We sell farm equipment under our own brand and have it made under contract. Our customers are spraying contractors who want an electric multirotor crop sprayer for fields that tractors can't enter.

1. A 40 L tank, and a payload of 40 kg.
2. No more than 52 kg ready to fly, with battery and empty tank.
3. A 52.2 V supply, to suit our chargers, and at least 5 minutes in the air with a full tank.
4. If one motor stops, the craft must still land under control.
5. Spray at up to 14 L/min in total, with drop size set from the remote. The operator must see how much liquid is left.
6. Take off from a clear square of 3.4 m, measured over the turning rotors.
7. Fold by hand, without tools, to ride on a trailer bed 2 m wide. An arm that isn't locked must be reported before take-off.
8. One person in gloves changes the battery and refills the tank without tools. The filling opening is at least 85 mm across.
9. Hold its height over the crop and warn of obstacles, by day and night.
10. Stand pesticide mist, liquid fertiliser, sun and washing down.
11. Our dealers replace arms, pumps and spray heads with ordinary hand tools.
12. 30,000 a year, at a works cost of no more than US$4,500 with one battery.

The maker is a plastics moulder and light-metal caster with a machine shop. Stiff plastics much over 6 mm thick come out of its presses with voids, and it runs no carbon-filled plastics.

## Design

**What has to be lifted**

With 52 kg of craft and 40 kg of liquid I have 92 kg to hold up. My sum of the pieces comes out heavier, at about 57 kg plus 3 kg of wire, so I size for 100 kg, or 981 N.

The 3.4 m square and the stopped motor settle the rotor layout. Four plain rotors could be 1.7 m across and would be the most efficient, but one dead motor brings them down. Eight rotors in a flat ring fit at about 1 m each, which gives 6.2 m² of disc. Four stacked pairs of 1.37 m give 5.9 m², almost the same, with four arms, hinges and latches instead of eight. I take the pairs. The motor axes stand 2.2 m apart on the diagonal, and the turning rotors cover about 3.06 by 2.84 m.

Each pair gives 300 N at 1,700 rpm, so four give 1,200 N, or 1.22 times the full weight. If one motor stops, its partner can reach about 2,050 rpm at peak torque: 150 N × (2050/1700)² = 218 N. The opposite pair must then match those 218 N, and each pair on the other diagonal carries (981 N − 2 × 218 N) / 2 = 273 N, within its 300 N. So on paper even a full craft holds itself up, but only for as long as the motors bear peak torque.

**Motors and blades**

A geared motor would be smaller, but it adds eight gearboxes in a chemical mist. I use direct drive: bought outrunner sets with a 100 × 33 mm stator, 48 rpm/V and about 0.2 N m per ampere. They are rated at 9 N m, with 15 N m at peak. At 92 kg a rotor draws 28 A, or 1.46 kW. At 100 kg that grows by (100/92)^1.5 to 1.65 kW at about 1,540 rpm, which is some 8.5 N m after a sixth of losses. The motor therefore starts each full load close to its rating, and is relieved as the tank empties. Each bell runs on two sealed 6805 bearings. Only one ring of each bearing is tight, and a wave washer preloads them.

A blade pulls about 2.9 kN at 1,700 rpm and 4.2 kN at 2,050 rpm. Across its eye that is 4,200 / ((31 − 14.2) × 14) = 18 MPa. The shank also bends and bears more: by estimate 24 MPa at 1,700 rpm, so about 35 MPa at 2,050. It is up to 13.6 mm thick, which this shop can't mould soundly in one go. So the blade is two shots of PA6-GF30: a spar a third as thick as the blade, then the blade over it. Neither stress counts the eye's notch or the bond between the shots, so a spin test over many starts must show that the blade lasts. Hollow blades or wound carbon would save mass, but sixteen per craft decide the matter on cost. Each blade swings on a ground sleeve. Its screw clamps the sleeve, so an O-ring sets the pivot friction and the screw's torque doesn't.

**Arms that fold past each other**

The worst-stressed place in an arm tube is at the rear, where a slot lets the spray hose in, centred 118 mm from the fold pin. At the slot's inner end the moment is 300 N × 660 mm = 198 N m. In a 50 × 46 mm tube with 14 mm of its lower wall missing, that makes about 75 MPa, before the slot's own concentration. With that and repeated flights, neither carbon nor aluminium is shown to bear it: a slotted tube must pass a fatigue test, or get a thicker wall there. Aluminium would add some 0.2 kg an arm. Mass is my tightest target, so these four tubes are the only carbon in the craft, bought cut and drilled.

The side beams fall 10 degrees toward the nose. The arms fold along their outer sides, the front ones back and low, the rear ones forward and high, each into a snap cradle. That needs leaning, skewed hinges, and it has a price: thrust tries to open the front arm. The force at the latch is 300 N × sin 14.5° × 745 / 78 = 0.72 kN. A threaded sleeve on the joint would hold, but it is slow in gloves and hard to sense. I use an over-centre lever that presses a striker onto four disc springs at 1 kN. It rests 2 mm past centre, so 2 N m keep it shut, and an inductive sensor sees its heel only in that position.

The roots are A380 castings, bored for the bonded tube and reamed for a hardened 10 mm pin. Shims fill the gap between the lugs to 0.2 mm. In acetal they would have a margin of only about 1.3 at full thrust, by estimate, so they are of stainless steel, with about three times the yield stress.

**Tank, battery and frame**

The tank is the load that changes, so it goes in the middle. Its centre is about 75 mm ahead of the rotors' middle. If the empty craft balances at that middle, filling the tank moves the balance by 40/100 × 75 = 30 mm. It is blow moulded in HDPE, 2.5 mm thick, with pump tee, saddles and neck ring of the same plastic so that they weld on. It simply rests on three load cells, which show what is left. Tight straps would upset the weighing.

The frame is two extruded box beams, 25 × 60 × 2.5 mm, between two die-cast cross frames. A single large casting would need a huge die, and milled plates would cost too much at this volume. Hollow dowels in reamed holes take the shear at the joints. The nose and tail boxes bolt to the cross frames and close on foam gaskets. The skids are bent aluminium tube.

The battery stands behind the tank. Fourteen cells of 3.73 V and 30 Ah give 52.2 V. It drops between two guides onto blade contacts, and one catch snaps over its flange.

**Spraying**

Nozzles on a boom would fix the drop size, so I use two spinning discs of 82 mm under the rear pods. At 8 L/min and 6,000 rpm a disc needs 0.133 kg/s × 628 rad/s × (0.041 m)² = 0.14 N m, which is what its bought 350 W motor gives continuously. Before air drag, which has to be measured, the same torque allows 21,000 rpm at 2.3 L/min, for finer drops. Two magnetically coupled pumps feed the discs through a two-channel flowmeter, with no shaft seal to leak.

**Wires, assembly and service**

The power board sits in the tail, by the battery. Heavy pairs run from it to the rear arms, and two trunks inside the beams feed the nose and front arms. Arm cables pass through the hollow root beside the fold pin. The rear hoses go round the hinge and into the tube's slot.

The frame is bolted first, then landing gear and boxes. The arms come complete from the bench and are pinned in, the tank is lowered in with its pumps, and the battery goes last. An arm comes off once its latch is open, its leads and hose are unplugged and its fold pin is drawn; the latch stays on the frame. Behind the pod's two shrouds, a lance parts at one plug, one hose union and two set screws. A pump is held by its strap, union nut and hose, but both pumps and the flowmeter hang on one harness, with a plug only at the tail.

At 30,000 a year nearly every shape is moulded or die-cast, and machining is kept mostly to seats, holes and threads. Radars, cameras, pumps' motors, valves and load cells are bought.

**Against the brief**

1. 40 kg: to be tested. Thrust reaches 1.22 times the full weight for a short while, but hovering takes about 8.5 of the motors' rated 9 N m, too close for an estimate. If they overheat, they need a larger stator. 40 L: to be tested, because by my estimate the tank holds that only when filled nearly to the brim.
2. 52 kg: missed. I expect about 60 kg. Cells of 25 Ah would save only about 2 kg, so I ask: can you accept 60 kg?
3. 52.2 V: met. Air time: about 265 A from 30 Ah gives 6.8 minutes down to an empty pack. Five minutes take 22 Ah, or 74% of it; whether an aged pack gives that at such a current, with enough left to land, has to be measured.
4. One motor out: to be tested. On paper it holds even with a full tank, for as long as the motors bear peak torque.
5. 14 L/min: to be tested. The disc motors are sized for 16, but the pumps must show that they deliver it. Drop size and weighing accuracy: to be tested.
6. 3.4 m square: met, at 3.06 m.
7. Folding without tools: met. Width is about 1.6 m over the loose blade tips, so 2 m is met while the blades lie back. Only their O-rings' friction holds them against the wind on the road, so each arm needs a blade holder. An unlocked arm: a sensor for each latch is fitted and wired; the report is to be tested.
8. Battery and filling by hand: met, with a 98 mm opening, though the battery weighs about 13 kg.
9. Height and obstacles: two radars, stereo cameras and lamps are fitted; to be tested.
10. Chemicals, sun and washing: to be tested.
11. Hand tools: to be tested for arms and lances, because some of their plugs are closed only after the leads are threaded, and must come back through the same holes. Missed for a single pump, whose leads must be cut and spliced: each pump needs a sealed plug in its leads, and where that sits and what holds it have to be worked out.
12. 30,000 a year: the processes suit it. Cost: not costed. Moulded blades, cast fittings and carbon in the tubes alone serve it.

Some weak spots remain. The steel fold shims give way less at their edges than acetal would, so the softer castings beside them must still be checked for dents. A short in a cell tap could start a fire, so each tap has a 1 A fuse at its cell. Single rotor feeds have no fuses, because a blown fuse would stop a rotor. A short there could start a fire or cut all power, so this protection is missed: each feed needs a fuse that bears its peak but blows before the pack's. Its rating and its room on the board have to be worked out. Peak current of 77 A is for a few rotors at a time, with the sum held to 345 A. The cells have no cooling plates, so the battery board must bar charging while its thermistor reads more than 45 °C. Their heat in a full flight must be measured. Nothing ties the tank down if the craft rolls over, so that need is missed. It needs two safety straps, slack enough not to disturb the load cells. Their anchors, and their way past the filler and the folded arms and blades, have to be worked out. Covers and blades can yield if forced past their stops, and the controller cases are thin at their screw bosses. The covers' stops need more bearing area, and the bosses more wall. A strained blade could fly off, so the clamp needs a broader stop for it, and its root must be tested against a hard push at the tip.

**Open points**

The model below doesn't have the rotor feeds' fuses, the tank straps, the broader stops, the thicker bosses, the blade holders or the pump plugs yet.
- Release waits for these fuses and straps, the stops and bosses, the check of the castings beside the shims, the blade, tube and cell tests, the costing, and all that is still to be tested against the brief.
- Pump plugs and blade holders can follow before delivery.
- The mass awaits your answer.

design.py (build123d, millimetres) builds the pieces and their assembly, and ends with product, the parts list, where each made piece names the folder of its shop programs. Its other words: bodies: what moves as one, the first standing still; joins: how the copies of a body hold; joints: a tree, each at 0 in the pose drawn; stops: copies that meet at the end of a range; followers: pushed along until they touch; springs: their two ends; order: each copy with the way it comes from, and how far; show: about six seconds of the product at work; bends: pressed aside as the other moves; limbs: a latch, tab or flap that bends as part of its piece; carries: the load of its use; yearly: how many are made in a year; spec: the ratings, loads, sizes and flows of such a product; drives: what moves each axis; tools: tool points with their payload; balances: it walks, flies, swims or balances; harnesses: wires and cables with their ends, holds and runs, cut to length. Part 1 of 5:

FILE: design.py
"""Coaxial eight-rotor crop sprayer with a 40 L tank. x is the craft's right, y its nose, z up."""
import functools
import math

from build123d import *


DRAFT, WALL = 1, 2.5
CUT, KEEP = Mode.SUBTRACT, Mode.INTERSECT
BOTH = (1, -1)
PITCH = {3: 0.5, 4: 0.7, 5: 0.8, 6: 1, 8: 1.25}  # ISO coarse threads
PILOT = {2.2: 1.8, 2.9: 2.3, 3.5: 2.8, 4.2: 3.3}  # holes for thread-forming screws
SEAL_T, SEAL_GAP, SEAL_W = 1.5, 1, 5  # closed-cell foam gaskets, squeezed by a third

# Side beams; they fall toward the nose
BEAM_W, BEAM_H, BEAM_WALL, BEAM_R, BEAM_IN, BEAM_Z, BEAM_FALL = 25, 60, 2.5, 3, 185, 563, 10
BEAM_OUT, BEAM_X = BEAM_IN + BEAM_W, BEAM_IN + BEAM_W / 2
BEAM = Pos(0, 0, BEAM_Z) * Rot(-BEAM_FALL, 0, 0)
TRUNK_HOLES, TRUNK_HOLE_D, CELL_SCREWS, HOSE_CLIP_Y = (-138, 175), 19, (-16, 8), -174
RIVET_HOLE, RIVET_HEAD, INSERT_D = 6, 0.5, 5  # M4 blind rivet nuts in the beams, M4 brass inserts in plastics
DOWEL_D, DOWEL_L, SLEEVE_BODY, SPACER_D, SPACER_L = 9, 7.5, 12, 8, 23  # sleeves and spacers go in through the beam's outer wall, and clamp its inner wall only
BUFFER_AT, BUFFER_H = (146, 0), 19  # keeps the tank from slewing, 1.5 clear of it
CELL_H, SEAT_T, SEAT_SCREWS = 10, 5.6, (-62, -76)  # the side load cells and the tank's seats on them

# Cross frames: origin between the two fold pins, y away from the tank, z along the pins
HINGE_LEAN, PIN_X, PIN_D = 9, 226, 10
FRAME_H, FRAME_GAP, FRAME_BACK, FRAME_WEB, FRAME_STOCK, TONGUE_END, TONGUE_T = 77, 62.4, -15, 46, 0.4, -60, 6
LUG_IN, LUG_OUT, LUG_FROM, LUG_TO = FRAME_GAP / 2 + FRAME_STOCK, FRAME_H / 2 - FRAME_STOCK, 211, 25
ENDS = ("front", "rear")
FRAME = {"front": Pos(0, 274, 503) * Rot(HINGE_LEAN, 0, 0), "rear": Pos(0, -262, 601) * Rot(HINGE_LEAN, 0, 180)}
SWEEP, SKEW, ARM_L = {"front": 32.5, "rear": 36.5}, {"front": -6, "rear": 3}, {"front": 745, "rear": 765}
STOW = {"front": {"upper": -15, "lower": 15}, "rear": {"upper": -8, "lower": 40}}
FOLDED = 86  # a folded arm lies 4 degrees off the beam
BEAM_SCREWS = {"front": ((-25, -1), (-25, 28), (-52, 22)), "rear": ((-25, 18), (-25, -18), (-52, -10))}
BOOT_X, BOOT_Z, BOOT_L = 160, {"front": -12, "rear": 8}, {"front": 62, "rear": 32}
CABLE_X, CABLE_Z, CABLE_D, TRUNK_X, TRUNK_Z = 106, -4, 25, 95, {"front": -78, "rear": -50}
TRUNK_D, LEAD_D = 22, 14  # holes for grommets
BOX_SCREWS = {"front": ((54, -2), (54, -22)), "rear": ((45, 20), (45, -20))}

# Arm root and latch: x along the arm from the fold pin, y toward the latch
TUBE_D, TUBE_WALL, TUBE_FROM, TUBE_SHORT, GLUE = 50, 2, 28, 102, 0.1
ARM_OFF, ROOT_H, ROOT_BACK, ROOT_BLOCK, ROOT_END, SLEEVE_D, SHIM, SHIM_SEAT = 30, 60, -13, 45, 98, 57, 1.5, 11
LATCH_PIN, LINK_L, LINK_WEB, LATCH_D, NOSE_AT, NOSE_R, HEEL_X, HEEL_Y, LEVER_L, LEVER_W = (12, 76), 65, 9.5, 6, (-9, 2), 6, 90, 64, 71, 18
# The lever's nose presses an M8 bolt onto four disc springs, 1 kN against the 0.72 kN with which thrust opens a front arm; 2 past centre, that holds the lever shut with 2 N m
STRIKER_HEAD, STRIKER_L, STRIKER_LUG, STRIKER_WASHER, SPRINGS, SPRING_T, SPRING_FREE, SPRING_FITTED = 5.3, 30, 15, 1.6, 4, 0.9, 5, 3.96
STRIKER_OUT, STRIKER_TRAVEL = STRIKER_WASHER + SPRING_FITTED + STRIKER_HEAD, (-0.3, 0.4)
SENSOR_D, SENSOR_L, BUNG_HOLES = 6.5, 18, ((15, -10), (10, 14))
LINK_SWING, LEVER_SWING = {"front": 35, "rear": 44}, 95
COLLAR_AT, COLLAR_D, COLLAR_L, ROOT_SCREW, MOUNT_SCREW, SCREW_PAD, HOSE_PORT = 158, 56, 40, 72, -127, 31, 118
CRADLE_SCREWS, CRADLE_W, CRADLE_FOOT, CRADLE_BARB = ((-70, 8.5), (-70, -8.5)), 30, 5, 0.8

# Pod: origin where tube and motor axis cross, x outward
POD_ROLL, POD_CANT, DECK, DECK_STOCK, SOCKET_END = {"front": 14.5, "rear": 0}, 2.5, 30, 0.5, -172
CANT = Rot(0, -POD_CANT, 0)
POD_THRUST = 300  # newtons from two rotors at 1700 rpm
MOTOR_EARS = [(x * 30.5, y * 53) for x in BOTH for y in BOTH]
SHROUD_ROWS, SHROUD_SCREW, SHROUD_END, SHROUD_WALL = ((39, 77, 9), (72, 58.5, 0)), 52, -72, 2  # height, radius, offset
ESC_X, ESC_Y, ESC_L, ESC_W, ESC_H, ESC_FIN, ESC_LID, ESC_SCREWS = -127, 30, 104, 62, 22, 13, 1.21, ((36, 26), (-32, -26))

# Motor: heights from the pod's middle
STATOR_D, STATOR_H, STATOR_Z, STATOR_BORE, HUB_D, HUB_TOP, BELL_D = 100, 33, 65, 44, 47, 99, 108
SHAFT_D, SHAFT_BORE, SHAFT_Z, SHAFT_HEAD, BEARING_D, BEARING_W, BEARING_Z = 25, 21, 32, 28, 37, 7, (37, 92)  # sealed bearings 6805 with C3 clearance
WAVE_T, WAVE_FREE, WAVE_FITTED = 0.4, 2, 1.2  # a wave washer takes up the stack's 0.3 of scatter, and preloads the bearings with 50 to 100 N
BELL_Z, BELL_SPIGOT, BELL_TOP, COVER_D = 105, 104, 112, 130
RING_SEAT, JOURNAL, BELL_BORE = BELL_SPIGOT + 0.06, SHAFT_D + 0.01, SHAFT_D - 0.05  # press fits; the first is bonded as well
STATOR_SEAT, SHAFT_SLIP = STATOR_BORE - 0.04, SHAFT_D - 0.01  # the stator is bonded; the foot bearing slides on the shaft
SEAT_D = (BEARING_D - 0.02, BEARING_D + 0.02)  # pressed at the foot, bonded at the propeller's end: each bearing has one tight ring only
CLAMP_SCREWS = [(x * 8, y * 16) for x in BOTH for y in BOTH]
PIVOT_X, CLAMP_H, BLADE_ROOT_H, BLADE_EYE, BLADE_WASHER, CAP_H, CAP_PLAY, PIVOT_D = 36, 12, 14, 31, 0.5, 8.5, 0.3, 14
PIVOT_SEAT, CLAMP_SEAT, CAP_SEAT, RING_SEAT_H = PIVOT_D + 0.04, 1.5, 3.2, 1.3  # milled seats of the blade's sleeve, and the recess of the O-ring that presses on its washer
BLADE_Z = BELL_TOP + CLAMP_H + BLADE_WASHER + BLADE_ROOT_H / 2
CAP_Z = BLADE_Z + BLADE_ROOT_H / 2 + BLADE_WASHER + CAP_PLAY
# Blade sections: distance from the pivot, leading edge, trailing edge, thickness, pitch angle, share of aerofoil
# Solid throughout: at 1700 rpm a blade pulls 2.9 kN and its shank bears 24 MPa; it is free of flutter to 2200 rpm
BLADE = [(5, 13, -13, 12.2, 0, 0), (30, 13.5, -15, 13, 3, 0.2), (60, 15, -23, 13.6, 10, 0.6), (95, 17, -39, 12.4, 17, 0.9), (140, 20, -56, 10.6, 18, 1),
         (190, 21, -64, 9.4, 16.5, 1), (250, 22, -60, 8.4, 14.5, 1), (330, 22, -50, 7.2, 12, 1), (420, 21, -40, 5.9, 10, 1), (510, 20, -31, 4.6, 8.5, 1),
         (590, 19, -23, 3.5, 7.5, 1), (651, 18, -18, 2.6, 7, 1)]
CONING, BLADE_SWING = 1, (104, -101)  # a blade folds until its leading or its trailing edge meets the clamp
SPAR_END, SPAR_SHARE, SPAR_NOSE, SPAR_HUB = 510, 1 / 3, 4, 22.5  # the blade is moulded in two shots, core first, so that it packs without voids
HEADINGS = {"rear left upper": (-15, 22, -138), "rear left lower": (-30, -43, 153), "rear right upper": (82, 62, -113), "rear right lower": (40, 69, -120),
            "front right upper": (-115, -63, 121), "front right lower": (-20, -67, 81), "front left upper": (-35, -40, 149), "front left lower": (-35, -42, 150)}

# Spray lance, in the motor's frame
STEM_D, STEM_WALL, STEM_TOP, STEM_PEG, STEM_END, LANCE_W, LANCE_LEAN, LANCE_GAP = 18, 1.5, -15, -190, -203, 22, 35, 0.25
STEM_RIB, STEM_BOSS, STEM_SCREW, STEM_FIT, STEM_SEAT = -22.5, 13.5, -19.7, STEM_D - 0.04, 17  # the stem's ground end; one set screw enters its hole, the other clamps it
UNION_AT, UNION_D, UNION_PORT, UNION_EYE, UNION_WEB = (2, 17), 16, 19, 19, 4  # the push-in elbow between arm hose and lance
ATOMIZER_X, ATOMIZER_TOP, ATOMIZER_DECK, BARREL_FLATS, FEED_Z, DISC_Z, DISC_D = -92, -322, -356, 51, -370, -394, 82
VALVE_AT, VALVE_OUT, LANCE_SCREWS = (-28, -270), (-20, -300), ((8, -228), (-56, -330))

# Landing gear: corners of the right skid between its two knees
LEG_D, LEG_WALL, LEG_BEND, BAR_D, BAR_WALL, LEG_SPLAY = 28, 1.5, 62, 18, 1.5, 6.7
LEG_TOP, KNEE = {"front": (170, 23), "rear": (153, 21)}, {"front": (351, 150), "rear": (-437, 145)}
SKID = [(230, 322, 19), (230, 208, 19), (220, 92, 104), (220, -192, 104), (227, -302, 19), (227, -426, 19)]
FOOT_Y, BAR_Z, SOCKET_L, LEG_SHORT, SOCKET_EARS, SOCKET_FLANGE = (250, -346), {"front": 267, "rear": 227}, {"front": 70, "rear": 56}, 16, 30, 4.4
TEE_SCREWS, TEE_SEAT, TEE_UP = ((-52, 0), (-27, 25), (-22, -25)), (12.5, 5, 5), Vector(0, 1, 0).rotate(Axis.Z, LEG_SPLAY)

# Radars
RADAR_D, RADAR_BASE, RADOME_L, RADAR_CAN, RADAR_SCREW_R, RADAR_PLUG = 110, 20, 122, 76, 46, 48
FRONT_RADAR, REAR_RADAR_X, RADAR_DROP, HANGER_T = (0, 368, 591), -80, 72, 4.4

# Nose and tail boxes, in their cross frame: half width, bottom, top, rim
BOX = {"front": (144, -103, 17, 188), "rear": (127, -66, 38, 118)}
BOX_CHINE = {"front": (12, 55), "rear": (24, 28)}  # the lower corners draw in so far, over that height
COVER_HINGE_X, COVER_SCREW = {"front": 104, "rear": 78}, {"front": (152, -2), "rear": (108, 76)}
ELBOW_L, ELBOW_OUT, LAMP_AT, COVER_FACE, STEREO_BASE = {"front": 58, "rear": 39}, 180, (108, -6), 224, 126
HOOD_SCREWS, SHOULDER_SCREWS, GNSS_AT, UPPER_STEREO = ((104, 374), (104, 428)), ((96, 14), (120, 14)), (159, -301, 685), (0, 438, 572)
HOOD_SEAT, BULKHEAD, BULKHEAD_BOSS, TAIL_EAVE, TAIL_RIDGE, COVER_SWING = 4, 3, 0.55, 82, 105.6, 135
SHOULDER_END = BOX["rear"][3] - BULKHEAD
TAIL_NOTCH, TAIL_NOTCH_Z, TAIL_NOTCH_FLARE = 56, 91, 0.7  # the dip in the tail cover's top, behind the battery's head: half width, floor, slope of its sides
GIMBAL_Y, GIMBAL_DROP, ROD_AT, TANK_SOCKET, RADAR_HOLE = 134, 48, (100, 112), (22, 100), (-26, 100)
# Boards: length, width, middle (x, z) in their box
BOARDS = {"Distribution board": (150, 56, "front", 0, -70), "Avionics board": (64, 50, "front", 0, -13), "Spray board": (48, 50, "front", -60, -13),
          "Radio board": (48, 50, "front", 60, -13), "Power board": (156, 90, "rear", 0, -14)}
HOVER_AMPS, PHASE_AMPS, PACK_AMPS, PEAK_AMPS = 28, 45, 236, 345  # with the tank full: one rotor's supply, its phases at rated torque, the whole craft in hover and in a climb
THROTTLES = [f"PWM_{arm}{level}" for arm in ("FL", "FR", "RL", "RR") for level in "UL"]
TRUNK_BUS, TRUNK_PWM = ["ROTORH", "ROTORL", "CANH", "CANL", "SPRAYH", "SPRAYL", "VALVE_L", "VALVE_R", "LOCK_RL", "LOCK_RR"], [*THROTTLES[4:], "RETURN"]
AUX_BUS = ["V_AUX", "GND", "CANH", "CANL", "LOCK_FL", "LOCK_FR", "LOCK_RL", "LOCK_RR", "LAMP", "GND", "V_AUX"]  # two contacts of 1 A for each pole
BOARD_T, BOARD_Y, BOARD_EDGE, ESC_BOARD, ESC_SHIFT, BMS_BOARD, THERMAL_PAD = 2.4, 58, 4, (90, 54), 3, (200, 80), 2
ESC_NOTCHES = [(x - ESC_SHIFT, -y) for x, y in ESC_SCREWS]  # clear the case's bosses
ESC_POWER_Y, ESC_PHASE_Y, ESC_SIGNAL_Y, ESC_MOUTH, ESC_PINS_X, XT90_PITCH = 14.5, -3.5, -15.5, 26.5, 25.6, 10.9  # sockets and leads across the controller's mouth
TERMINAL_X, TERMINAL_Y, TERMINAL_W, TERMINAL_H, BUS_W, BUS_T, TAIL_L, TAIL_T = 14, 8, 16, 10, 20, 3.04, 14, 3  # bus bars from the battery socket to the power board
TERMINAL_PINS, TERMINAL_HOLE = [(2.54 * (i - 2.5), 2.54 * (j - 2.5)) for i in range(6) for j in range(6)], 1.6
# Rows of holes for soldered wires: middle, count, pitch, hole, turn
WIRE_ROWS = {"Controller board": {"J2": ((3.5, -9), 3, 11.5, 3.8, 90)},
             "Battery board": {"J1": ((84, 24), 2, 12, 8, 90), "J2": ((-84, 24), 2, 12, 8, 90), "J3": ((-14, 32), 2, 12, 8, 0), "J9": ((14, 32), 2, 12, 8, 0)}}

# Battery
BATTERY_Y, BATTERY_L, BATTERY_W, BATTERY_Z, BATTERY_RIM, LID_H = -177, 298, 120, 386, 648, 30
CASE_TOP, CASE_WALL = BATTERY_RIM - SEAL_GAP, 3
CELLS, CELL, CELL_PAD, TAB_Y, TAB_H = 14, (18, 106, 200), 2, 28, 8  # foam pads leave the cells a tenth of their thickness to swell
LID_SCREWS = [(x * 151, y * 46) for x in BOTH for y in BOTH]
PLUG_Y, PLUG_Z, PLUG_SCREW, HANDLE_X, GUIDE_X, GUIDE_SCREWS = -332, 636, 40, 112, 155, ((14, 606), (14, 580))
PLUG_REACH, HEAD_X, LID_X, LID_Y = PLUG_Y - BATTERY_Y, 70, GUIDE_X + 5, BATTERY_W / 2 + 1
HEAD_END, HEAD_SCREWS, SOCKET_BASE = PLUG_REACH - 22, [(s * (HEAD_X - 9), PLUG_REACH) for s in BOTH], (2 * PLUG_SCREW + 10, 35)
CATCH_X, CATCH_T, CATCH_W, CATCH_LUG, CATCH_SCREWS, CATCH_ROOT, CATCH_SWING = GUIDE_X + 13, 3, 16, 4, ((0, 561.5), (0, 584.6)), 592, 4

# Tank: each block by its side view (y, z), half front view (x, z) and half plan (x, y)
TANK_WALL, TANK_R, TANK_BLEND, TANK_PARTING, NECK_D, NECK_RING = 2.5, 12, 5, 31, 104, 20.5
TANK_FLUTES, FLUTE_DEPTH = (((122, 476), (106, 386)), ((46, 476), (50, 372)), ((-4, 476), (18, 372))), 3.5
TANK_TICKS = ((143.5, (336,)), (146, (363, 390, 417, 444)), (200, (650, 667, 683)))  # flank and heights of the marks for 2 to 10 and 30 to 34 L
NECK = Pos(-128, TANK_PARTING, 783) * Rot(0, -13, 0)
SUMP_LEAN, SUMP_DROP = 30, 50
SUMP = Pos(0, -66, 234) * Rot(-SUMP_LEAN, 0, 0)
SUMP_FACE = [tuple((SUMP * Pos(0, y, SUMP_DROP)).position)[1:] for y in (-38, 36)]
TANK_TOP = ([(-112, 629), (31, 604), (230, 608), (230, 664), (190, 708), (75, 750), (31, 752), (-86, 745), (-112, 716)], [(203, 706), (166, 754)],
            [(160, -112), (197, -76), (200, 31), (196, 128), (140, 230)])
TANK_WAIST = ([(-99, 520), (31, 496), (226, 500), (226, 650), (-99, 650)], [], [(140, -99), (165, -74), (168, 31), (164, 165), (124, 226)])
TANK_SUMP = ([(-96, 378), *SUMP_FACE, (31, 258), (122, 326), (172, 350), (196, 425), (196, 550), (-96, 550)], [(135, 258), (147, 360)],
             [(119, -96), (137, -74), (146, 31), (136, 155), (105, 196)])
TANK_CHANNEL = ([(-150, 716), (24, 742), (36, 758), (36, 800), (-150, 800)], [(30, 716), (76, 800)], [(64, -150), (58, 36)])
TANK_RECESS = ([(-150, 280), (-72, 322), (-72, 540), (-150, 580)], [], [(72, -150), (52, -72)])
METER_AT, GASKET_T, TEE_END, TEE_FOOT, STRAINER_GASKET = (0, -72, 450), 2.5, 40, -36, 4
# Threads of the plastic fittings: diameter, pitch, from, to; chased after moulding
NECK_THREAD, CAP_THREAD = (112, 3, -0.5, -13), (112, 3, -16.5, -4.5)
UNION_THREAD, NUT_THREAD = (34, 2, TEE_END - 2.5, 28), (34, 2, 29.5, TEE_END - 2.5)
FOOT_THREAD, STRAINER_THREAD = (40, 2, TEE_FOOT, -23), (40, 2, 14, 3)
PUMP_SCREW_R, PUMP_FACE, PUMP_MOTOR_D, PUMP_END, PUMP_OUTLET = 30.5, 80, 60, 138, 68
PUMP_SADDLE, PUMP_EAR, PUMP_EAR_T, SPINDLE_Z, SPINDLE_L = 116, 41, 5.5, 75, 24


# ---------------------------------------------------------------- sketches and features
def sin(a):
    return math.sin(math.radians(a))


def cos(a):
    return math.cos(math.radians(a))


def tan(a):
    return math.tan(math.radians(a))


def ring_of(r, count, start=0):
    return [(r * cos(start + k * 360 / count), r * sin(start + k * 360 / count)) for k in range(count)]


def at(place, *point):
    return (place * Pos(*point)).position


def way(place, *direction):
    return (at(place, *direction) - place.position).normalized()


def outline(points, r=0):
    """A closed sketch through the points, its corners rounded by r."""
    points = list(points)
    if sum(a[0] * b[1] - a[1] * b[0] for a, b in zip(points, points[1:] + points[:1])) < 0:
        points.reverse()
    face = Face(Wire.make_polygon(points))
    return face.fillet_2d(r, face.vertices()) if r else face


def mirrored(half):
    return [*half, *[(-x, y) for x, y in reversed(half) if x]]


def shrunk(points, by):
    """The corners of an anticlockwise outline, moved inward."""
    points = [Vector(p) for p in points]
    normals = [Vector(0, 0, 1).cross(b - a).normalized() for a, b in zip(points, points[1:] + points[:1])]
    return [tuple(p + (m + n) * (by / (1 + m.dot(n))))[:2] for p, m, n in zip(points, normals[-1:] + normals, normals)]


def rect(x0, x1, y0, y1, r=0):
    return outline([(x0, y0), (x1, y0), (x1, y1), (x0, y1)], r)


def oblong(w, h, r=0, x=0, y=0):
    return rect(x - w / 2, x + w / 2, y - h / 2, y + h / 2, r)


def disc(d, x=0, y=0):
    return Face(Wire.make_circle(d / 2, Plane((x, y, 0), x_dir=(cos(37), sin(37), 0), z_dir=(0, 0, 1))))


def strip(a, b, w, r=0):
    a, b = Vector(a), Vector(b)
    side = (b - a).normalized().cross(Vector(0, 0, w / 2))
    return outline([tuple(p)[:2] for p in (a + side, b + side, b - side, a - side)], r)


def fluted(d, count, depth):
    return outline([((d / 2 - depth * (k % 4 > 1)) * cos(a), (d / 2 - depth * (k % 4 > 1)) * sin(a)) for k in range(4 * count) for a in [(k - 0.5) * 90 / count]])


def prism(sketch, a, b, axis="Z", draft=DRAFT):
    """The sketch, in (x, y), (x, z) or (y, z), drawn along the axis from a to b; it narrows toward b by the draft."""
    plane, sign = {"X": (Plane.YZ, 1), "Y": (Plane.XZ, -1), "Z": (Plane.XY, 1)}[axis]
    sketch = sketch if sketch.normal_at().Z > 0 else -sketch
    solid = Solid.extrude(sketch, (0, 0, abs(b - a)))
    if draft:
        solid = solid.draft([f for f in solid.faces() if abs(f.normal_at().Z) < 0.1], Plane.XY, draft)
    solid = solid.mirror(Plane.XY) if (b - a) * sign < 0 else solid
    return solid.moved(plane.location * Pos(0, 0, a * sign))


def twin(sketch, a, b, axis="Z", draft=DRAFT, parting=0):
    """Drawn both ways from the parting, to a and to b."""
    return prism(sketch, parting, a, axis, draft).fuse(prism(sketch, parting, b, axis, draft))


def pad(sketches, a, b, axis="Z", draft=DRAFT, mode=Mode.ADD):
    add([prism(s, a, b, axis, draft) for s in (sketches if isinstance(sketches, list) else [sketches])], mode=mode)


def pocket(sketches, a, b, axis="Z", draft=DRAFT):
    pad(sketches, a, b, axis, draft, CUT)


def block(sketches, a, b, axis="Z", mode=Mode.ADD):
    pad(sketches, a, b, axis, 0, mode)


def pierce(d, spots, a, b, axis="Z"):
    block([disc(d, *p) for p in spots], a, b, axis, CUT)


def spun(profile, r=0):
    """The profile (radius, z) revolved about z."""
    return Solid.revolve(outline(profile, r).moved(Rot(0, 0, 37) * Plane.XZ.location), 360, Axis.Z)


def rod(a, b, d, d_end=None):
    a, b = Vector(a), Vector(b)
    plane = Plane(a, z_dir=b - a)
    return Solid.make_cone(d / 2, d_end / 2, (b - a).length, plane) if d_end else Solid.make_cylinder(d / 2, (b - a).length, plane)


def waisted(d, half, draft=DRAFT):
    """A bore along z that opens both ways from its middle."""
    r = d / 2 + half * tan(draft)
    return spun([(0, -half), (r, -half), (d / 2, 0), (r, half), (0, half)])


def hole(start, along, d, depth, tap=None, ream=False):
    """A machined hole; tap is the length of its thread."""
    return dict(at=Vector(start), along=Vector(along).normalized(), d=d, depth=depth, tap=tap, ream=ream)


def drill(holes):
    for h in holes:
        r = round(h["d"] - PITCH[h["d"]], 1) / 2 if h["tap"] else h["d"] / 2
        mouth = [(h["d"] / 2, -3), (h["d"] / 2, h["tap"]), (r, h["tap"])] if h["tap"] else [(r, -3)]
        add(spun([(0, -3), *mouth, (r, h["depth"]), (0, h["depth"] + r / tan(59))]).moved(Plane(h["at"], z_dir=h["along"]).location), mode=CUT)


def faceted(views, r, inset=0):
    """A convex body from its side view, half front view and half plan, all edges rounded by r; inset gives the room inside a wall."""
    side, front, plan, *more = views
    faces = [((0, *a), (0, b[1] - a[1], a[0] - b[0])) for a, b in zip(side, side[1:] + side[:1])]
    for s in BOTH:
        faces += [((s * a[0], 0, a[1]), (s * (b[1] - a[1]), 0, a[0] - b[0])) for a, b in zip(front, front[1:])]
        faces += [((s * a[0], a[1], 0), (s * (b[1] - a[1]), a[0] - b[0], 0)) for a, b in zip(plan, plan[1:])]
    core = Solid.make_box(3000, 3000, 3000, Plane((-1500, -1500, -1500)))
    for point, normal in faces + more:
        core = core.split(Plane(point, z_dir=normal).offset(-r), keep=Keep.BOTTOM)
    return core.solid().offset_3d(None, r - inset, kind=Kind.ARC)


def blended(body, r, under=1000):
    """Rounds every sharp edge that lies under that height."""
    normals = {}
    for face in body.faces():
        for edge in face.edges():
            if edge.length > 0.01:
                normals.setdefault(edge, []).append(face.normal_at(edge @ 0.5))
    return body.fillet(r, [edge for edge, n in normals.items() if n[0].get_angle(n[-1]) > 1 and (edge @ 0.5).Z < under])


def below(plane):
    return Solid.make_box(2000, 2000, 500, Plane((-1000, -1000, -500))).moved(plane.location)


def bent(corners, radius):
    """Straights and arcs through the corners."""
    corners = [Vector(c) for c in corners]
    edges, last = [], corners[0]
    for a, b, c in zip(corners, corners[1:], corners[2:]):
        u, v = (b - a).normalized(), (c - b).normalized()
        reach = radius * tan(u.get_angle(v) / 2)
        edges += [Edge.make_line(last, b - u * reach), Edge.make_tangent_arc(b - u * reach, u, b + v * reach)]
        last = b + v * reach
    return Wire([*edges, Edge.make_line(last, corners[-1])])


def slit_ring(bore, outer, length, ear, ear_half=8):
    """A clamp ring about z, with two ears toward +y that a screw draws together."""
    add(twin(disc(outer), -length / 2, length / 2))
    add(twin(rect(-6, 6, bore / 2, ear + 5, 2), -min(length / 2 - 0.5, ear_half), min(length / 2 - 0.5, ear_half)))
    add(waisted(bore, length, 0.6), mode=CUT)
    block(outline([(-0.7, 0), (-1.2, length), (1.2, length), (0.7, 0), (1.2, -length), (-1.2, -length)]), bore / 2 - 2, ear + 6, "Y", CUT)


def ear_holes(ear, screws=(0,)):
    return [hole((6, ear, z), (-1, 0, 0), 3.4, 13) for z in screws]


def facing(point, normal, x_dir=None):
    return Plane(point, x_dir=x_dir, z_dir=normal).location


# ---------------------------------------------------------------- where things meet
FLIP = Rot(180, 0, 0)


def hinge(end, s=1):
    """The fold pin's place in its cross frame."""
    return Rot(0, 90 - 90 * s, 0) * Pos(PIN_X, 0, 0) * Rot(0, 0, SWEEP[end])


def tube_in_hinge(end, s):
    return Pos(0, ARM_OFF, 0) * Rot(0, -s * SKEW[end], 0)


def upright_in_hinge(end, s):
    """The tube's frame, turned so that its z points up."""
    return tube_in_hinge(end, s) * Rot(90 - 90 * s, 0, 0)


def cradle_place(end, side=1):
    """The middle of the folded arm's collar, x away from the beam and z along the arm."""
    s = side if end == "front" else -side
    folded = FRAME[end] * hinge(end, s) * Rot(0, 0, -SWEEP[end] - FOLDED) * tube_in_hinge(end, s)
    along = way(folded, 1, 0, 0)
    return facing(at(folded, COLLAR_AT, 0, 0), (0, -side * along.Y, -side * along.Z), (side, 0, 0))


def under_frame(end):
    return FRAME[end] * Pos(0, 0, -FRAME_H / 2) * Rot(DRAFT, 0, 0)


def leg(end, side=1):
    """Where a leg's line meets its cross frame, and its knee."""
    x, y = LEG_TOP[end]
    top = at(under_frame(end), 0, y, 0) + Vector(side * x, 0, 0)
    drop = Vector(top.X, *KNEE[end]) - top
    return top, top + drop + Vector(side * drop.length * tan(LEG_SPLAY), 0, 0)


def leg_way(end, side=1):
    top, knee = leg(end, side)
    return (knee - top).normalized()


def socket_place(end, side=1):
    down, normal = leg_way(end, side), way(under_frame(end), 0, 0, -1)
    return facing(leg(end, side)[0], down, normal - down * normal.dot(down))


def socket_flange(end):
    """The flange in the socket's own frame, its ears along x."""
    return Rot(0, leg_way(end).get_angle(way(under_frame(end), 0, 0, -1)), 0) * Rot(0, 0, 90 * (end == "rear"))


def tee_place(end, side=1):
    top, down = leg(end, side)[0], leg_way(end, side)
    return facing(top + down * ((BAR_Z[end] - top.Z) / down.Z), down.cross(Vector(side, 0, 0)), (side, 0, 0))


def box_face(end, which):
    """A drafted outer face of the nose or tail box, in its cross frame: z out of the face, y toward the cover."""
    half, bottom, top, _ = BOX[end]
    turn, reach = {"top": (0, top), "bottom": (180, -bottom), 1: (90, half), -1: (-90, half)}[which]
    return Rot(0, turn, 0) * Pos(0, FRAME_WEB, reach) * Rot(DRAFT, 0, 0) * Pos(0, -FRAME_WEB, 0)


def height_on(plane, x, y):
    n, o = plane.z_dir, plane.origin
    return o.Z - (n.X * (x - o.X) + n.Y * (y - o.Y)) / n.Z


def board_holes(length, width):
    corners = [(x * (length / 2 - BOARD_EDGE), y * (width / 2 - BOARD_EDGE)) for x in BOTH for y in BOTH]
    return corners if length > 100 else corners[::3]


def board_place(name):
    """A board in its cross frame, parts toward the cover."""
    return facing((BOARDS[name][3], BOARD_Y, BOARDS[name][4]), (0, 1, 0), (-1, 0, 0))


CRADLE_BACK = BEAM_OUT - cradle_place("rear").position.X
HOOD_RIM = Plane(FRAME["front"] * box_face("front", "top"))
FRONT_CELL_SCREWS = (8, 24)
STRIKER = Pos(LATCH_PIN[0] + LINK_L + NOSE_AT[0], LATCH_PIN[1] + NOSE_AT[1]) * Rot(0, 0, DRAFT) * Pos(-NOSE_R - STRIKER_OUT, -1, 0) * Rot(0, 90, 0)  # on its lug, z toward the lever
SENSOR = Pos(HEEL_X, HEEL_Y - 1) * Rot(90, 0, 0)  # z into the root; it sees the lever's heel only when that is past centre


# ---------------------------------------------------------------- centre frame and landing gear
def beam_ends():
    """Where the beam's middle line meets the backs of the rear and the front cross frame."""
    backs = [BEAM.inverse() * FRAME[end] * Pos(0, FRAME_BACK - 0.3, 0) for end in ("rear", "front")]
    return [b.position.dot(way(b, 0, 1, 0)) / way(b, 0, 1, 0).Y for b in backs]


def beam_holes(side):
    def across(point, d, depth=BEAM_W + 1, ream=False):
        p = at(BEAM.inverse(), *point)
        return hole((side * BEAM_W / 2, p.Y, p.Z), (-side, 0, 0), d, depth, ream=ream)

    holes = [across(at(FRAME[end], 0, *p), *size) for end in ENDS for p in BEAM_SCREWS[end] for size in ((SLEEVE_BODY + 0.2, 4), (DOWEL_D, BEAM_W + 3, True))]
    holes += [across(at(cradle_place(end), 0, *p), RIVET_HOLE, 4) for end in ENDS for p in CRADLE_SCREWS]
    holes += [across((0, BATTERY_Y + y, z), *size) for y, z in GUIDE_SCREWS for size in ((SPACER_D + 0.2, 4), (4.5,))]
    holes += [hole((-side * BEAM_W / 2, *BUFFER_AT), (side, 0, 0), RIVET_HOLE, 4)]
    holes += [hole((0, y, BEAM_H / 2), (0, 0, -1), RIVET_HOLE, 5) for y in CELL_SCREWS]
    return holes + [hole((0, y, -BEAM_H / 2), (0, 0, 1), d, 4) for y, d in (*[(y, TRUNK_HOLE_D) for y in TRUNK_HOLES], (HOSE_CLIP_Y, RIVET_HOLE))]


def side_beam(side):
    (rear, front), lean = beam_ends(), BEAM_H * tan(BEAM_FALL + HINGE_LEAN)
    with BuildPart() as beam:
        with BuildSketch(Plane.XZ):
            RectangleRounded(BEAM_W, BEAM_H, BEAM_R)
            RectangleRounded(BEAM_W - 2 * BEAM_WALL, BEAM_H - 2 * BEAM_WALL, BEAM_R - BEAM_WALL, mode=CUT)
        extrude(amount=300, both=True)
        block(outline([(rear + lean, -BEAM_H), (front + lean, -BEAM_H), (front - lean, BEAM_H), (rear - lean, BEAM_H)]), -BEAM_W, BEAM_W, "X", KEEP)
        drill(beam_holes(side))
    return beam.part


def make_right_side_beam():
    return side_beam(1)


def make_left_side_beam():
    return side_beam(-1)


SLEEVE_BORE, DOWEL_FIT = 6.4, DOWEL_D - 0.03
BEAM_SLEEVE = [(DOWEL_FIT / 2 - 0.5, -DOWEL_L), (DOWEL_FIT / 2, 0.5 - DOWEL_L), (DOWEL_FIT / 2, 0), (SLEEVE_BODY / 2, 0), (SLEEVE_BODY / 2, SPACER_L)]


def make_beam_sleeve():
    """A hollow dowel through beam and tongue, which are reamed in one jig; it takes the joint's 2.4 kN of shear at 107 MPa on the beam's wall."""
    with BuildPart() as sleeve:
        add(spun([(SLEEVE_BORE / 2, -DOWEL_L), *BEAM_SLEEVE, (SLEEVE_BORE / 2, SPACER_L)]))
    return sleeve.part


def stop_x(end, y, inset=0):
    """The face that the open arm's root is drawn against."""
    face = hinge(end) * Pos(ROOT_BACK - inset, ARM_OFF, 0) * Rot(0, 0, -DRAFT)
    p, d = face.position, way(face, 0, 1, 0)
    return p.X + (y - p.Y) * d.X / d.Y


@functools.cache
def frame_casting(end):
    lug = at(hinge(end), *LATCH_PIN, 0)
    web = mirrored([(stop_x(end, 0) - 0.4, FRAME_BACK), (stop_x(end, 0), 0), (stop_x(end, FRAME_WEB), FRAME_WEB)])
    room = prism(outline(mirrored([(stop_x(end, y, 5), y) for y in (-30, FRAME_WEB - 3.5)])), -50, 50, draft=0)
    gap = [(y, FRAME_GAP / 2 + abs(y) * tan(DRAFT)) for y in (-20, 0, 90)]
    low, high = (-2, 35) if end == "front" else (-35, 14)
    with BuildPart() as frame:
        add(twin(oblong(2 * PIN_X + 60, FRAME_H), FRAME_BACK, 85, "Y"))
        block(outline(mirrored([(PIN_X + 9, FRAME_BACK - 1), (PIN_X + 15, -6), (PIN_X + 15.2, 0), (PIN_X + 14.8, 10), (lug.X + 7, lug.Y + 8), (lug.X - 8, lug.Y + 8),
                                (lug.X - 14, FRAME_WEB)])), -50, 50, mode=KEEP)
        block(outline(gap + [(y, -z) for y, z in reversed(gap)]), -300, 300, "X", CUT)  # leaves the two flanges, which end as hinge lugs
        block(outline(web), -35, 35)
        for s in BOTH:
            for x0, x1 in ((3.5, 70), (73, BEAM_IN - 6.1), (BEAM_IN + 0.9, 204)):
                add(prism(rect(s * x0, s * x1, -33, 33, 3), FRAME_BACK, FRAME_WEB, "Y", 0.7) & room, mode=CUT)
            pocket(oblong(4.4, 61, 1.5, s * (BEAM_IN - 2.6)), FRAME_WEB, 23, "Y")
            tongue = prism(rect(s * (BEAM_IN - TONGUE_T), s * (BEAM_IN + 0.8), -37, 37), FRAME_BACK, TONGUE_END, "Y", 0.7)
            add(tongue & prism(outline([(FRAME_BACK, -36), (FRAME_BACK, 36), (TONGUE_END, high), (TONGUE_END, low)]), -300, 300, "X", 0))
        pad([disc(10, s * x, z) for s in BOTH for x, z in BOX_SCREWS[end]], FRAME_WEB - 3, FRAME_WEB - 9, "Y", 3)
    return frame.part


def frame_holes(end):
    holes, inside = [], FRAME[end].inverse()
    for s in BOTH:
        pin, lug = hinge(end, s).position, at(hinge(end, s), *LATCH_PIN, 0)
        holes += [hole((pin.X, 0, LUG_OUT), (0, 0, -1), PIN_D, FRAME_H + 2, ream=True)]
        holes += [hole((lug.X, lug.Y, z * 37.5), (0, 0, -z), LATCH_D - 0.02, 8, ream=True) for z in BOTH]
        holes += [hole(at(hinge(end, s), ROOT_BACK, ARM_OFF, 0), way(hinge(end, s), -1, 0, 0), CABLE_D, 36)]
        holes += [hole((s * x, FRAME_WEB, z), (0, -1, 0), d, 5) for x, z, d in ((CABLE_X, CABLE_Z, 25), (BOOT_X, BOOT_Z[end], 16))]
        holes += [hole((s * BEAM_IN, y, z), (-s, 0, 0), DOWEL_D, TONGUE_T + 2, ream=True) for y, z in BEAM_SCREWS[end]]
        holes += [hole((s * x, FRAME_WEB, z), (0, -1, 0), 5, 13, 11) for x, z in BOX_SCREWS[end]]
        flange = inside * socket_place(end, s) * socket_flange(end)
        holes += [hole(at(flange, e * SOCKET_EARS, 0, 0), way(flange, 0, 0, -1), 5, 12, 9) for e in BOTH]
        if end == "rear":
            holes += [hole((s * x, y, FRAME_H / 2), (0, 0, -1), 4, 11, 9) for x, y in SHOULDER_SCREWS]
    return holes + [hole((0, FRAME_BACK, z), (0, 1, 0), 4, 13, 10) for z in FRONT_CELL_SCREWS if end == "front"]


def cross_frame(end):
    with BuildPart() as frame:
        add(frame_casting(end))
        for s in BOTH:  # milled: both faces of each lug, and the seat of the beam
            block([rect(s * LUG_FROM, s * 270, z0, z1, 5.56) for z0, z1 in ((-LUG_IN, LUG_IN), (LUG_OUT, 60), (-60, -LUG_OUT))], -20, LUG_TO, "Y", CUT)
            block(rect(s * BEAM_IN, s * 200, -50, 50), TONGUE_END - 1, FRAME_BACK, "Y", CUT)
        drill(frame_holes(end))
    return frame.part


def make_front_frame():
    return cross_frame("front")


def make_rear_frame():
    return cross_frame("rear")


def cradle_moulding():
    """A C that the arm's rubber collar snaps into."""
    seat, half, back, lip = COLLAR_D / 2 + 0.1, CRADLE_W / 2, CRADLE_BACK, COLLAR_D / 2 - CRADLE_BARB
    mouth = lip + (30 - math.sqrt(seat**2 - lip**2)) * tan(8)
    side = [(back, -84), (back + CRADLE_FOOT, -84), (back + CRADLE_FOOT, -47), (-9, -32.5), (24, -33), (24, 33), (-8, 32.5), (-23, 23), (back, -12)]
    with BuildPart() as cradle:
        add(twin(outline(side, 2), -half, half))
        add(twin(outline([(back + 2, -83), (-18, -35), (back + 2, -46)]), -1.5, 1.5))
        add(waisted(2 * seat, half + 1, 5), mode=CUT)
        pocket(outline(mirrored([(mouth + 0.9, -half - 6), (mouth, 0), (mouth + 0.9, half + 6)])), 30, 0, "X", 8)
        add(twin(strip((20, -30.6), (33, -37), 3.6, 1.2), 1 - half, half - 1))  # a thumb tab opens the jaw
        for s in BOTH:
            pocket([outline(p, 1) for p in ([(back + 2.5, -45), (-8, -29.8), (-20, -24), (back + 2.5, -24)],
                                            [(back + 2.5, -21.5), (-22.5, -21.5), (-30.5, -8.5), (-31, 8), (-28.5, 14), (back + 2.5, -13)])], s * half, s * 1.5)
            pocket(oblong(4, 8, 0, back + RIVET_HEAD - 1.82, CRADLE_SCREWS[0][0]), s * half, 0)  # takes the heads of the rivet nuts
    return cradle.part


CRADLE_HOLES = [hole((CRADLE_BACK + CRADLE_FOOT, *p), (-1, 0, 0), 4.5, 8) for p in CRADLE_SCREWS]


def make_arm_cradle():
    with BuildPart() as cradle:
        add(cradle_moulding())
        drill(CRADLE_HOLES)
    return cradle.part


def make_battery_guide():
    bosses = [(s * y, z) for s in BOTH for y, z in GUIDE_SCREWS]
    with BuildPart() as guide:
        pad(rect(-28, 28, 433, CASE_TOP - CASE_WALL, 3), GUIDE_X, CATCH_X, "X")  # the case's flange sits on its top
        pocket([rect(y0, y1, 435.5 + k * 23.1, 456.5 + k * 23.1, 1.5) for k in range(9) for y0, y1 in ((-25.5, -15), (-13, 13), (15, 25.5))], CATCH_X, GUIDE_X + 3, "X")
        pad([outline([(s * 10.3, 436), (s * 13.5, 436), (s * 13.5, 641), (s * 12, 641), (s * 10.3, 632)]) for s in BOTH], GUIDE_X, GUIDE_X - 5, "X")  # lips that lead the battery's rail
        pad([disc(10, *p) for p in bosses], GUIDE_X + 2, BEAM_IN, "X")
        pocket([disc(PILOT[4.2] + 0.2, *p) for p in bosses], BEAM_IN, GUIDE_X + 2.5, "X", 0.55)
        pad([disc(8, *p) for p in CATCH_SCREWS], GUIDE_X + 2, CATCH_X, "X")
        pierce(PILOT[3.5], CATCH_SCREWS, GUIDE_X + 2.5, CATCH_X, "X")
    return guide.part


def make_battery_catch():
    """A leaf whose barb snaps over the lug of the battery's flange; a thumb bends it aside with 7 N."""
    half, tip, under = CATCH_W / 2, LID_X + 0.6, CASE_TOP + 0.3
    ramp = prism(outline([(tip, under - 1), (tip, under + 2), (CATCH_X, under + 18), (CATCH_X, under - 1)]), -20, 20, "Y", 0)
    with BuildPart() as catch:
        pad(rect(-half, half, CATCH_SCREWS[0][1] - 8, BATTERY_RIM + LID_H + 6, 3), CATCH_X, CATCH_X + CATCH_T, "X")
        add([prism(rect(y - 1.6, y + 1.6, under, under + 20), CATCH_X, tip, "X", 0.6) & ramp for y in (-5.8, 0, 5.8)])
        pierce(3.8, CATCH_SCREWS, CATCH_X, CATCH_X + CATCH_T, "X")
    return catch.part


def skid_corners():
    (front, front_knee), (rear, rear_knee) = leg("front"), leg("rear")
    return [front + leg_way("front") * LEG_SHORT, front_knee, *map(Vector, SKID), rear_knee, rear + leg_way("rear") * LEG_SHORT]


def leg_bolt(end, side=1):
    return socket_place(end, side) * Pos(0, 0, SOCKET_L[end] - 12) * Rot(-90, 0, 0)


def skid_holes(side):
    return [hole(at(leg_bolt(end, side), 0, 0, LEG_D / 2), way(leg_bolt(end, side), 0, 0, -1), 4.5, LEG_D + 1) for end in ENDS]


def skid(side):
    corners = [Vector(side * c.X, c.Y, c.Z) for c in skid_corners()]
    with BuildPart() as tube:
        with BuildSketch(Plane(corners[0], z_dir=corners[1] - corners[0])):
            Circle(LEG_D / 2)
            Circle(LEG_D / 2 - LEG_WALL, mode=CUT)
        sweep(path=bent(corners, LEG_BEND))
        drill(skid_holes(side))
    return tube.part


def make_right_skid():
    return skid(1)


def make_left_skid():
    return skid(-1)


def socket_moulding(end):
    flange, length = socket_flange(end), SOCKET_L[end]
    turn, ear, gussets = (Rot(0, 0, 0), 12.5, (-10, 10)) if end == "front" else (Rot(0, 0, 90), 8.5, (6,))
    plate = prism(outline(mirrored([(18, -20.5), (40, -ear), (40, ear), (18, 20.5)]), 5), -20, 30).moved(turn) & below(Plane(flange).offset(SOCKET_FLANGE))
    with BuildPart() as socket:
        add(plate)
        pad(disc(LEG_D + 8), -14, length, draft=0.6)
        for y in gussets:
            add((prism(oblong(76, 3.4, y=y), -14, length, draft=0.6) & prism(outline(mirrored([(37, -15), (36, 8), (12, length - 22)])), -30, 30, "Y", 0)).moved(turn))
        add(below(Plane(flange)), mode=CUT)
        add(spun([(0, -20), (13, -20), (13.4, LEG_SHORT), (LEG_D / 2 + 0.05, LEG_SHORT), (LEG_D / 2 + 0.55, length - 1), (LEG_D / 2 + 1.2, length), (0, length)]), mode=CUT)
    return socket.part


def socket_holes(end):
    flange = socket_flange(end)
    return [hole((0, 18, SOCKET_L[end] - 12), (0, -1, 0), 4.5, 37), *[hole(at(flange, s * SOCKET_EARS, 0, 0), way(flange, 0, 0, 1), 5.5, 6) for s in BOTH]]


def leg_socket(end):
    with BuildPart() as socket:
        add(socket_moulding(end))
        drill(socket_holes(end))
    return socket.part


def make_front_leg_socket():
    return leg_socket("front")


def make_rear_leg_socket():
    return leg_socket("rear")


def tee_body():
    """x outward along the crossbar, y up the leg."""
    return spun([(0, -34.5), (LEG_D / 2 + 3, -34), (LEG_D / 2 + 3, 34), (0, 34.5)]).moved(facing((0, 0, 0), TEE_UP)).fuse(
        spun([(0, 0), (BAR_D / 2 + 3, 0), (BAR_D / 2 + 3, 61), (0, 61.4)]).moved(Rot(0, -90, 0)))


def tee_half(s):
    """The halves stand 0.6 apart, so that the screws squeeze."""
    with BuildPart() as half:
        add(tee_body())
        pad(outline([(-8, 32), (-31, 32), (-47, 8), (-45, -8), (-26, -32), (-2, -32)], 3), 0, s * TEE_SEAT[1])
        pad(disc(10, *TEE_SCREWS[0]), 0, s * TEE_SEAT[0])
        add([rod(TEE_UP * -40, TEE_UP * 40, LEG_D), rod((-17, 0, 0), (-70, 0, 0), BAR_D)], mode=CUT)
        add(rod((0, 0, 0), (-18, 0, 0), BAR_D), mode=CUT)
        block(oblong(200, 200), s * 0.3, -s * 30, mode=CUT)
        pierce(4.5, TEE_SCREWS, -20, 20)
    return half.part


def make_tee_half_a():
    return tee_half(1)


def make_tee_half_b():
    return tee_half(-1)


def bar_half(end):
    return round(tee_place(end).position.X - 17)


def bar_holes(end):
    return [hole((s * (tee_place(end).position.X + TEE_SCREWS[0][0]), 0, BAR_D / 2), (0, 0, -1), 4.5, BAR_D + 1) for s in BOTH]


def crossbar(end):
    with BuildPart() as bar:
        with BuildSketch(Plane.YZ):
            Circle(BAR_D / 2)
            Circle(BAR_D / 2 - BAR_WALL, mode=CUT)
        extrude(amount=bar_half(end), both=True)
        drill(bar_holes(end))
    return bar.part


def make_front_crossbar():
    return crossbar("front")


def make_rear_crossbar():
    return crossbar("rear")


FOOT_EAR, COLLAR_EAR, HANGER_EAR, HANGER_SCREWS = 21, 32, 16, (-5.5, 5.5)


def foot_moulding():
    with BuildPart() as foot:
        add(twin(rect(-11, 11, -SKID[0][2], -10, 2), -11.5, 11.5))
        slit_ring(LEG_D, LEG_D + 6, 24, FOOT_EAR)
    return foot.part


def make_skid_foot():
    with BuildPart() as foot:
        add(foot_moulding())
        drill(ear_holes(FOOT_EAR))
    return foot.part


def hanger_moulding(wide):
    """Clamps the rear crossbar, which runs along z; the radar hangs toward -y."""
    half = HANGER_T / 2
    with BuildPart() as hanger:
        add(twin(outline(mirrored([(9, -4), (24, -34)] if wide else [(9, -4), (7, -RADAR_DROP)])), -half, half))
        add(twin(disc(RADAR_D - 6 if wide else 26, 0, -RADAR_DROP), -half, half))
        slit_ring(BAR_D, BAR_D + 6, 22 if wide else 12, HANGER_EAR, 10.5)
        add(waisted(RADAR_CAN + 0.4 if wide else 16.3, 10).moved(Pos(0, -RADAR_DROP, 0)), mode=CUT)
        if wide:
            pierce(3.8, [(x, y - RADAR_DROP) for x, y in ring_of(RADAR_SCREW_R, 3, 30)], -10, 10)
    return hanger.part


def make_radar_hanger():
    with BuildPart() as hanger:
        add(hanger_moulding(True))
        drill(ear_holes(HANGER_EAR, HANGER_SCREWS))
    return hanger.part


def make_radar_stay():
    with BuildPart() as stay:
        add(hanger_moulding(False))
        drill(ear_holes(HANGER_EAR))
    return stay.part


# ---------------------------------------------------------------- folding arms
def cored_socket(floor, mouth, tail, tail_d):
    """The slide along x that forms a tube's seat, with stock for boring, and the cable way behind it."""
    s, r = math.copysign(1, mouth - floor), TUBE_D / 2 - 0.15
    return spun([(0, tail), (tail_d / 2, tail), (r - 1, floor), (r - 0.75, floor), (r, mouth), (r, mouth + s), (0, mouth + s)]).moved(Rot(0, 90, 0))


def root_core():
    return cored_socket(TUBE_FROM - 1, ROOT_END, -20, 46.7)

@functools.cache
def root_casting(end, s):
    """x along the tube; the hinge block stands askew to it."""
    to_hinge = tube_in_hinge(end, s).inverse()
    x0, x1, h = ROOT_BACK + 4, ROOT_BLOCK - 3, ROOT_H / 2 - 4
    mid, w = (x0 + x1) / 2, (x1 - x0) / 2
    cells = [outline([(mid + a * x, b * z) for x, z in corners], 1.5) for a in BOTH for b in BOTH for corners in ([(3.4, 1.3), (w, 1.3), (w, h - 2)], [(1.3, 3.2), (1.3, h), (w - 2, h)])]
    catch = STRIKER.position.X + (STRIKER.position.Y - 50) * tan(DRAFT)
    with BuildPart() as knuckle:
        add(twin(rect(ROOT_BACK, ROOT_BLOCK, -ROOT_H / 2 - 1, ROOT_H / 2 + 1, 2), -13, 62, "Y", parting=ARM_OFF))
        block(outline([(-14, 2), (-11.5, -5), (-5, -11.5), (0, -12.4), (50, -8), (50, 70), (-14, 70)]), -40, 40, mode=KEEP)
        pocket([*cells, disc(7, mid)], -13, ARM_OFF - 2, "Y")
        pocket([rect(x0, x1, z * 9, z * h, 2) for z in BOTH], 62, ARM_OFF + 2, "Y")
        pad(rect(catch - STRIKER_LUG, catch, -8.5, 8.5, 1.5), 50, 84.5, "Y")  # the striker's lug
        pocket(rect(catch - STRIKER_LUG + 4.5, catch - 5.5, -3.8, 3.8, 1.5), 84.5, 60, "Y", 2)
        pad(oblong(12, 12, 3, HEEL_X), 52, HEEL_Y, "Y", 2)  # the shut lever lies on this
        pocket(disc(5, HEEL_X), HEEL_Y, 55, "Y", 2)
    with BuildPart() as root:
        add(knuckle.part.moved(to_hinge))
        add(rod((ROOT_BACK - 5, 0, 0), (ROOT_END, 0, 0), SLEEVE_D) - below(Plane.YZ.offset(ROOT_BACK + 2)).moved(to_hinge))
        add(twin(rect(ROOT_SCREW - 6, ROOT_SCREW + 6, s * 22, s * SCREW_PAD, 1.5), -6, 6, "Y"))
        add(twin(rect(-60, ROOT_END + 3 * tan(0.7), -60, 60), -60, 80, "Y", 0.7), mode=KEEP)  # leaves a land for the gate
        add(root_core(), mode=CUT)
    return root.part


def root_holes(end, s):
    to_hinge = tube_in_hinge(end, s).inverse()
    return [hole(at(to_hinge, 0, 0, ROOT_H / 2), way(to_hinge, 0, 0, -1), PIN_D + 0.02, ROOT_H + 2, ream=True), hole((ROOT_SCREW, 0, s * SCREW_PAD), (0, 0, -s), 5, 10, 8),
            hole((to_hinge * STRIKER).position, way(to_hinge * STRIKER, 0, 0, -1), 8.2, STRIKER_LUG), hole((to_hinge * SENSOR).position, way(to_hinge * SENSOR, 0, 0, 1), SENSOR_D + 0.1, 14)]


def arm_root(end, s):
    with BuildPart() as root:
        add(root_casting(end, s))
        pierce(TUBE_D + GLUE, [(0, 0)], TUBE_FROM, ROOT_END, "X")
        add([prism(rect(-40, SHIM_SEAT, -40, SHIM_SEAT, 7.94), z * ROOT_H / 2, z * 40, draft=0).moved(tube_in_hinge(end, s).inverse()) for z in BOTH], mode=CUT)  # milled seats of the shims
        drill(root_holes(end, s))
    return root.part


def make_front_right_root():
    return arm_root("front", 1)


def make_front_left_root():
    return arm_root("front", -1)


def make_rear_left_root():
    return arm_root("rear", 1)


def make_rear_right_root():
    return arm_root("rear", -1)


def arm_tube(end, s):
    """Carbon tube, z up; drilled for the two screws that clock it, for the latch's sensor and, at the rear, for the hose."""
    with BuildPart() as tube:
        with BuildSketch(Plane.YZ.offset(TUBE_FROM)):
            Circle(TUBE_D / 2)
            Circle(TUBE_D / 2 - TUBE_WALL, mode=CUT)
        extrude(amount=ARM_L[end] - TUBE_SHORT - TUBE_FROM)
        pierce(5.2, [(ROOT_SCREW, 0)], 0, TUBE_D)
        add(prism(disc(5.2, ARM_L[end] + MOUNT_SCREW), 0, TUBE_D, draft=0).moved(Rot(-s * POD_ROLL[end], 0, 0)), mode=CUT)
        add([prism(disc(SENSOR_D + 1.5), 0, SENSOR_L, draft=0).moved(upright_in_hinge(end, e).inverse() * SENSOR) for e in (BOTH if end == "rear" else (s,))], mode=CUT)
        if end == "rear":
            block(oblong(38, 14, 6.5, HOSE_PORT), 0, -TUBE_D, mode=CUT)
    return tube.part


def make_front_right_tube():
    return arm_tube("front", 1)


def make_front_left_tube():
    return arm_tube("front", -1)


def make_rear_tube():
    return arm_tube("rear", 1)


FOLD_PIN = [(0, -2 * LUG_OUT), (PIN_D / 2 - 0.6, -2 * LUG_OUT), (PIN_D / 2 - 0.02, -2 * LUG_OUT + 1), (PIN_D / 2 - 0.02, 0), (8, 0), (8, 2.5), (7, 3.5), (0, 3.5)]
FOLD_PIN_HOLES = [hole((0, 0, -2 * LUG_OUT), (0, 0, 1), 6, 16, 13)]


def make_fold_pin():
    with BuildPart() as pin:
        add(spun(FOLD_PIN))
        drill(FOLD_PIN_HOLES)
    return pin.part


def make_tube_bung():
    r = TUBE_D / 2 - TUBE_WALL
    with BuildPart() as bung:  # shuts the tube's outer end, and grips harness and hose
        add(spun([(0, 0), (r + 0.25, 0), (r + 0.1, -9), (r - 0.8, -10), (r - 2.2, -10), (r - 2.4, -3), (0, -3)]))
        for d, y in BUNG_HOLES:
            pierce(d, [(0, y)], -3, 0)
    return bung.part


def washer(bore, outer, thick):
    with BuildPart() as ring:
        with BuildSketch():
            Circle(outer / 2)
            Circle(bore / 2, mode=CUT)
        extrude(amount=thick)
    return ring.part


def make_fold_shim():
    return washer(PIN_D + 0.3, 18, SHIM)


def link_channel():
    return prism(rect(8, LINK_L + 20, -10, 10, 2), -7, LINK_WEB, "Y", 1.5)


def link_casting():
    """A channel that straddles the root's lug; origin on the frame's latch pin."""
    with BuildPart() as link:
        pad(outline([(-7, -31.5), (7, -31.5), (9, -19), (40, -15), (LINK_L + 8, -14), (LINK_L + 8, 14), (40, 15), (9, 19), (7, 31.5), (-7, 31.5)], 2), -7, 13, "Y", 1.5)
        block(outline([(-8, -8), (-8, 3), (-2, 9), (22, 13.5), (LINK_L - 4, 13.5), (LINK_L + 9, 3), (LINK_L + 9, -8)]), -40, 40, mode=KEEP)
        add(link_channel(), mode=CUT)
        pocket(rect(LINK_L - 7.5, LINK_L + 20, -9.99, 9.99, 1), -7, 15, "Y", 1.5)
        pocket([rect(-4, 4, z0, z1, 1.5) for z0, z1 in ((-25, -2), (2, 25))], -7, 4.5, "Y", 2)
    return link.part


LINK_HOLES = [*[hole((0, 0, s * 31.5), (0, 0, -s), LATCH_D + 0.1, 35) for s in BOTH], hole((LINK_L, 0, 14), (0, 0, -1), LATCH_D - 0.02, 31, ream=True)]


def make_latch_link():
    with BuildPart() as link:
        add(link_casting())
        drill(LINK_HOLES)
    return link.part


def lever_blank(low, high):
    """The spur over the nose stops on the link's web; the two are then one hook, which can't leave the striker before the springs are flat."""
    heel = HEEL_Y - LATCH_PIN[1]
    side = [(-9, -3.5), (4, -7), (10, heel), (17, heel), (24, -6), (44, heel), (65, heel), (LEVER_L, -2), (67, 1), (50, 3), (24, 4), (2, 7.5), (-4, 7.5), (-6.5, LINK_WEB), (-11.6, LINK_WEB), (-12.5, 4)]
    with BuildPart() as lever:
        block([outline(side, 1), disc(2 * NOSE_R, *NOSE_AT)], low, high)
    return lever.part


def lever_windows():
    return [disc(LATCH_D + 0.15), outline([(29, -3.5), (45, -8.5), (63, -8.5), (66, -2.5), (49, -0.5), (29, 0.5)], 1.2)]


def make_latch_lever():
    with BuildPart() as lever:
        add(lever_blank(-LEVER_W / 2, LEVER_W / 2))
        block(lever_windows(), -LEVER_W, LEVER_W, mode=CUT)
    return lever.part


def make_latch_spring():
    """A stack of disc springs in series, as fitted."""
    high = SPRING_FITTED / SPRINGS
    cone = high - SPRING_T - 0.03
    with BuildPart() as stack:
        for k in range(SPRINGS):
            inner, outer = (k * high + cone * up for up in (k % 2, 1 - k % 2))
            add(spun([(4.1, inner), (4.6, inner), (7.5, outer), (8, outer), (8, outer + high - cone), (7.5, outer + high - cone), (4.6, inner + high - cone), (4.1, inner + high - cone)]))
    return stack.part


def collar_moulding():
    with BuildPart() as collar:
        slit_ring(TUBE_D, COLLAR_D, COLLAR_L, COLLAR_EAR)
        for s in BOTH:  # the keeper: two horns whose barbs snap over the tip of the shut lever
            pad(rect(s * 1.6, s * 5.8, COLLAR_EAR + 3, 56, 1), 0, -7.8)
            pad(rect(s * 1.8, s * 5.6, 50.5, 55.8, 1), -7.8, -12.2, draft=8)
    return collar.part


def make_arm_collar():
    with BuildPart() as collar:
        add(collar_moulding())
        drill(ear_holes(COLLAR_EAR))
    return collar.part


# ---------------------------------------------------------------- pods, motors and propellers
def mount_core():
    return cored_socket(-TUBE_SHORT + 1, SOCKET_END, -36, 45)
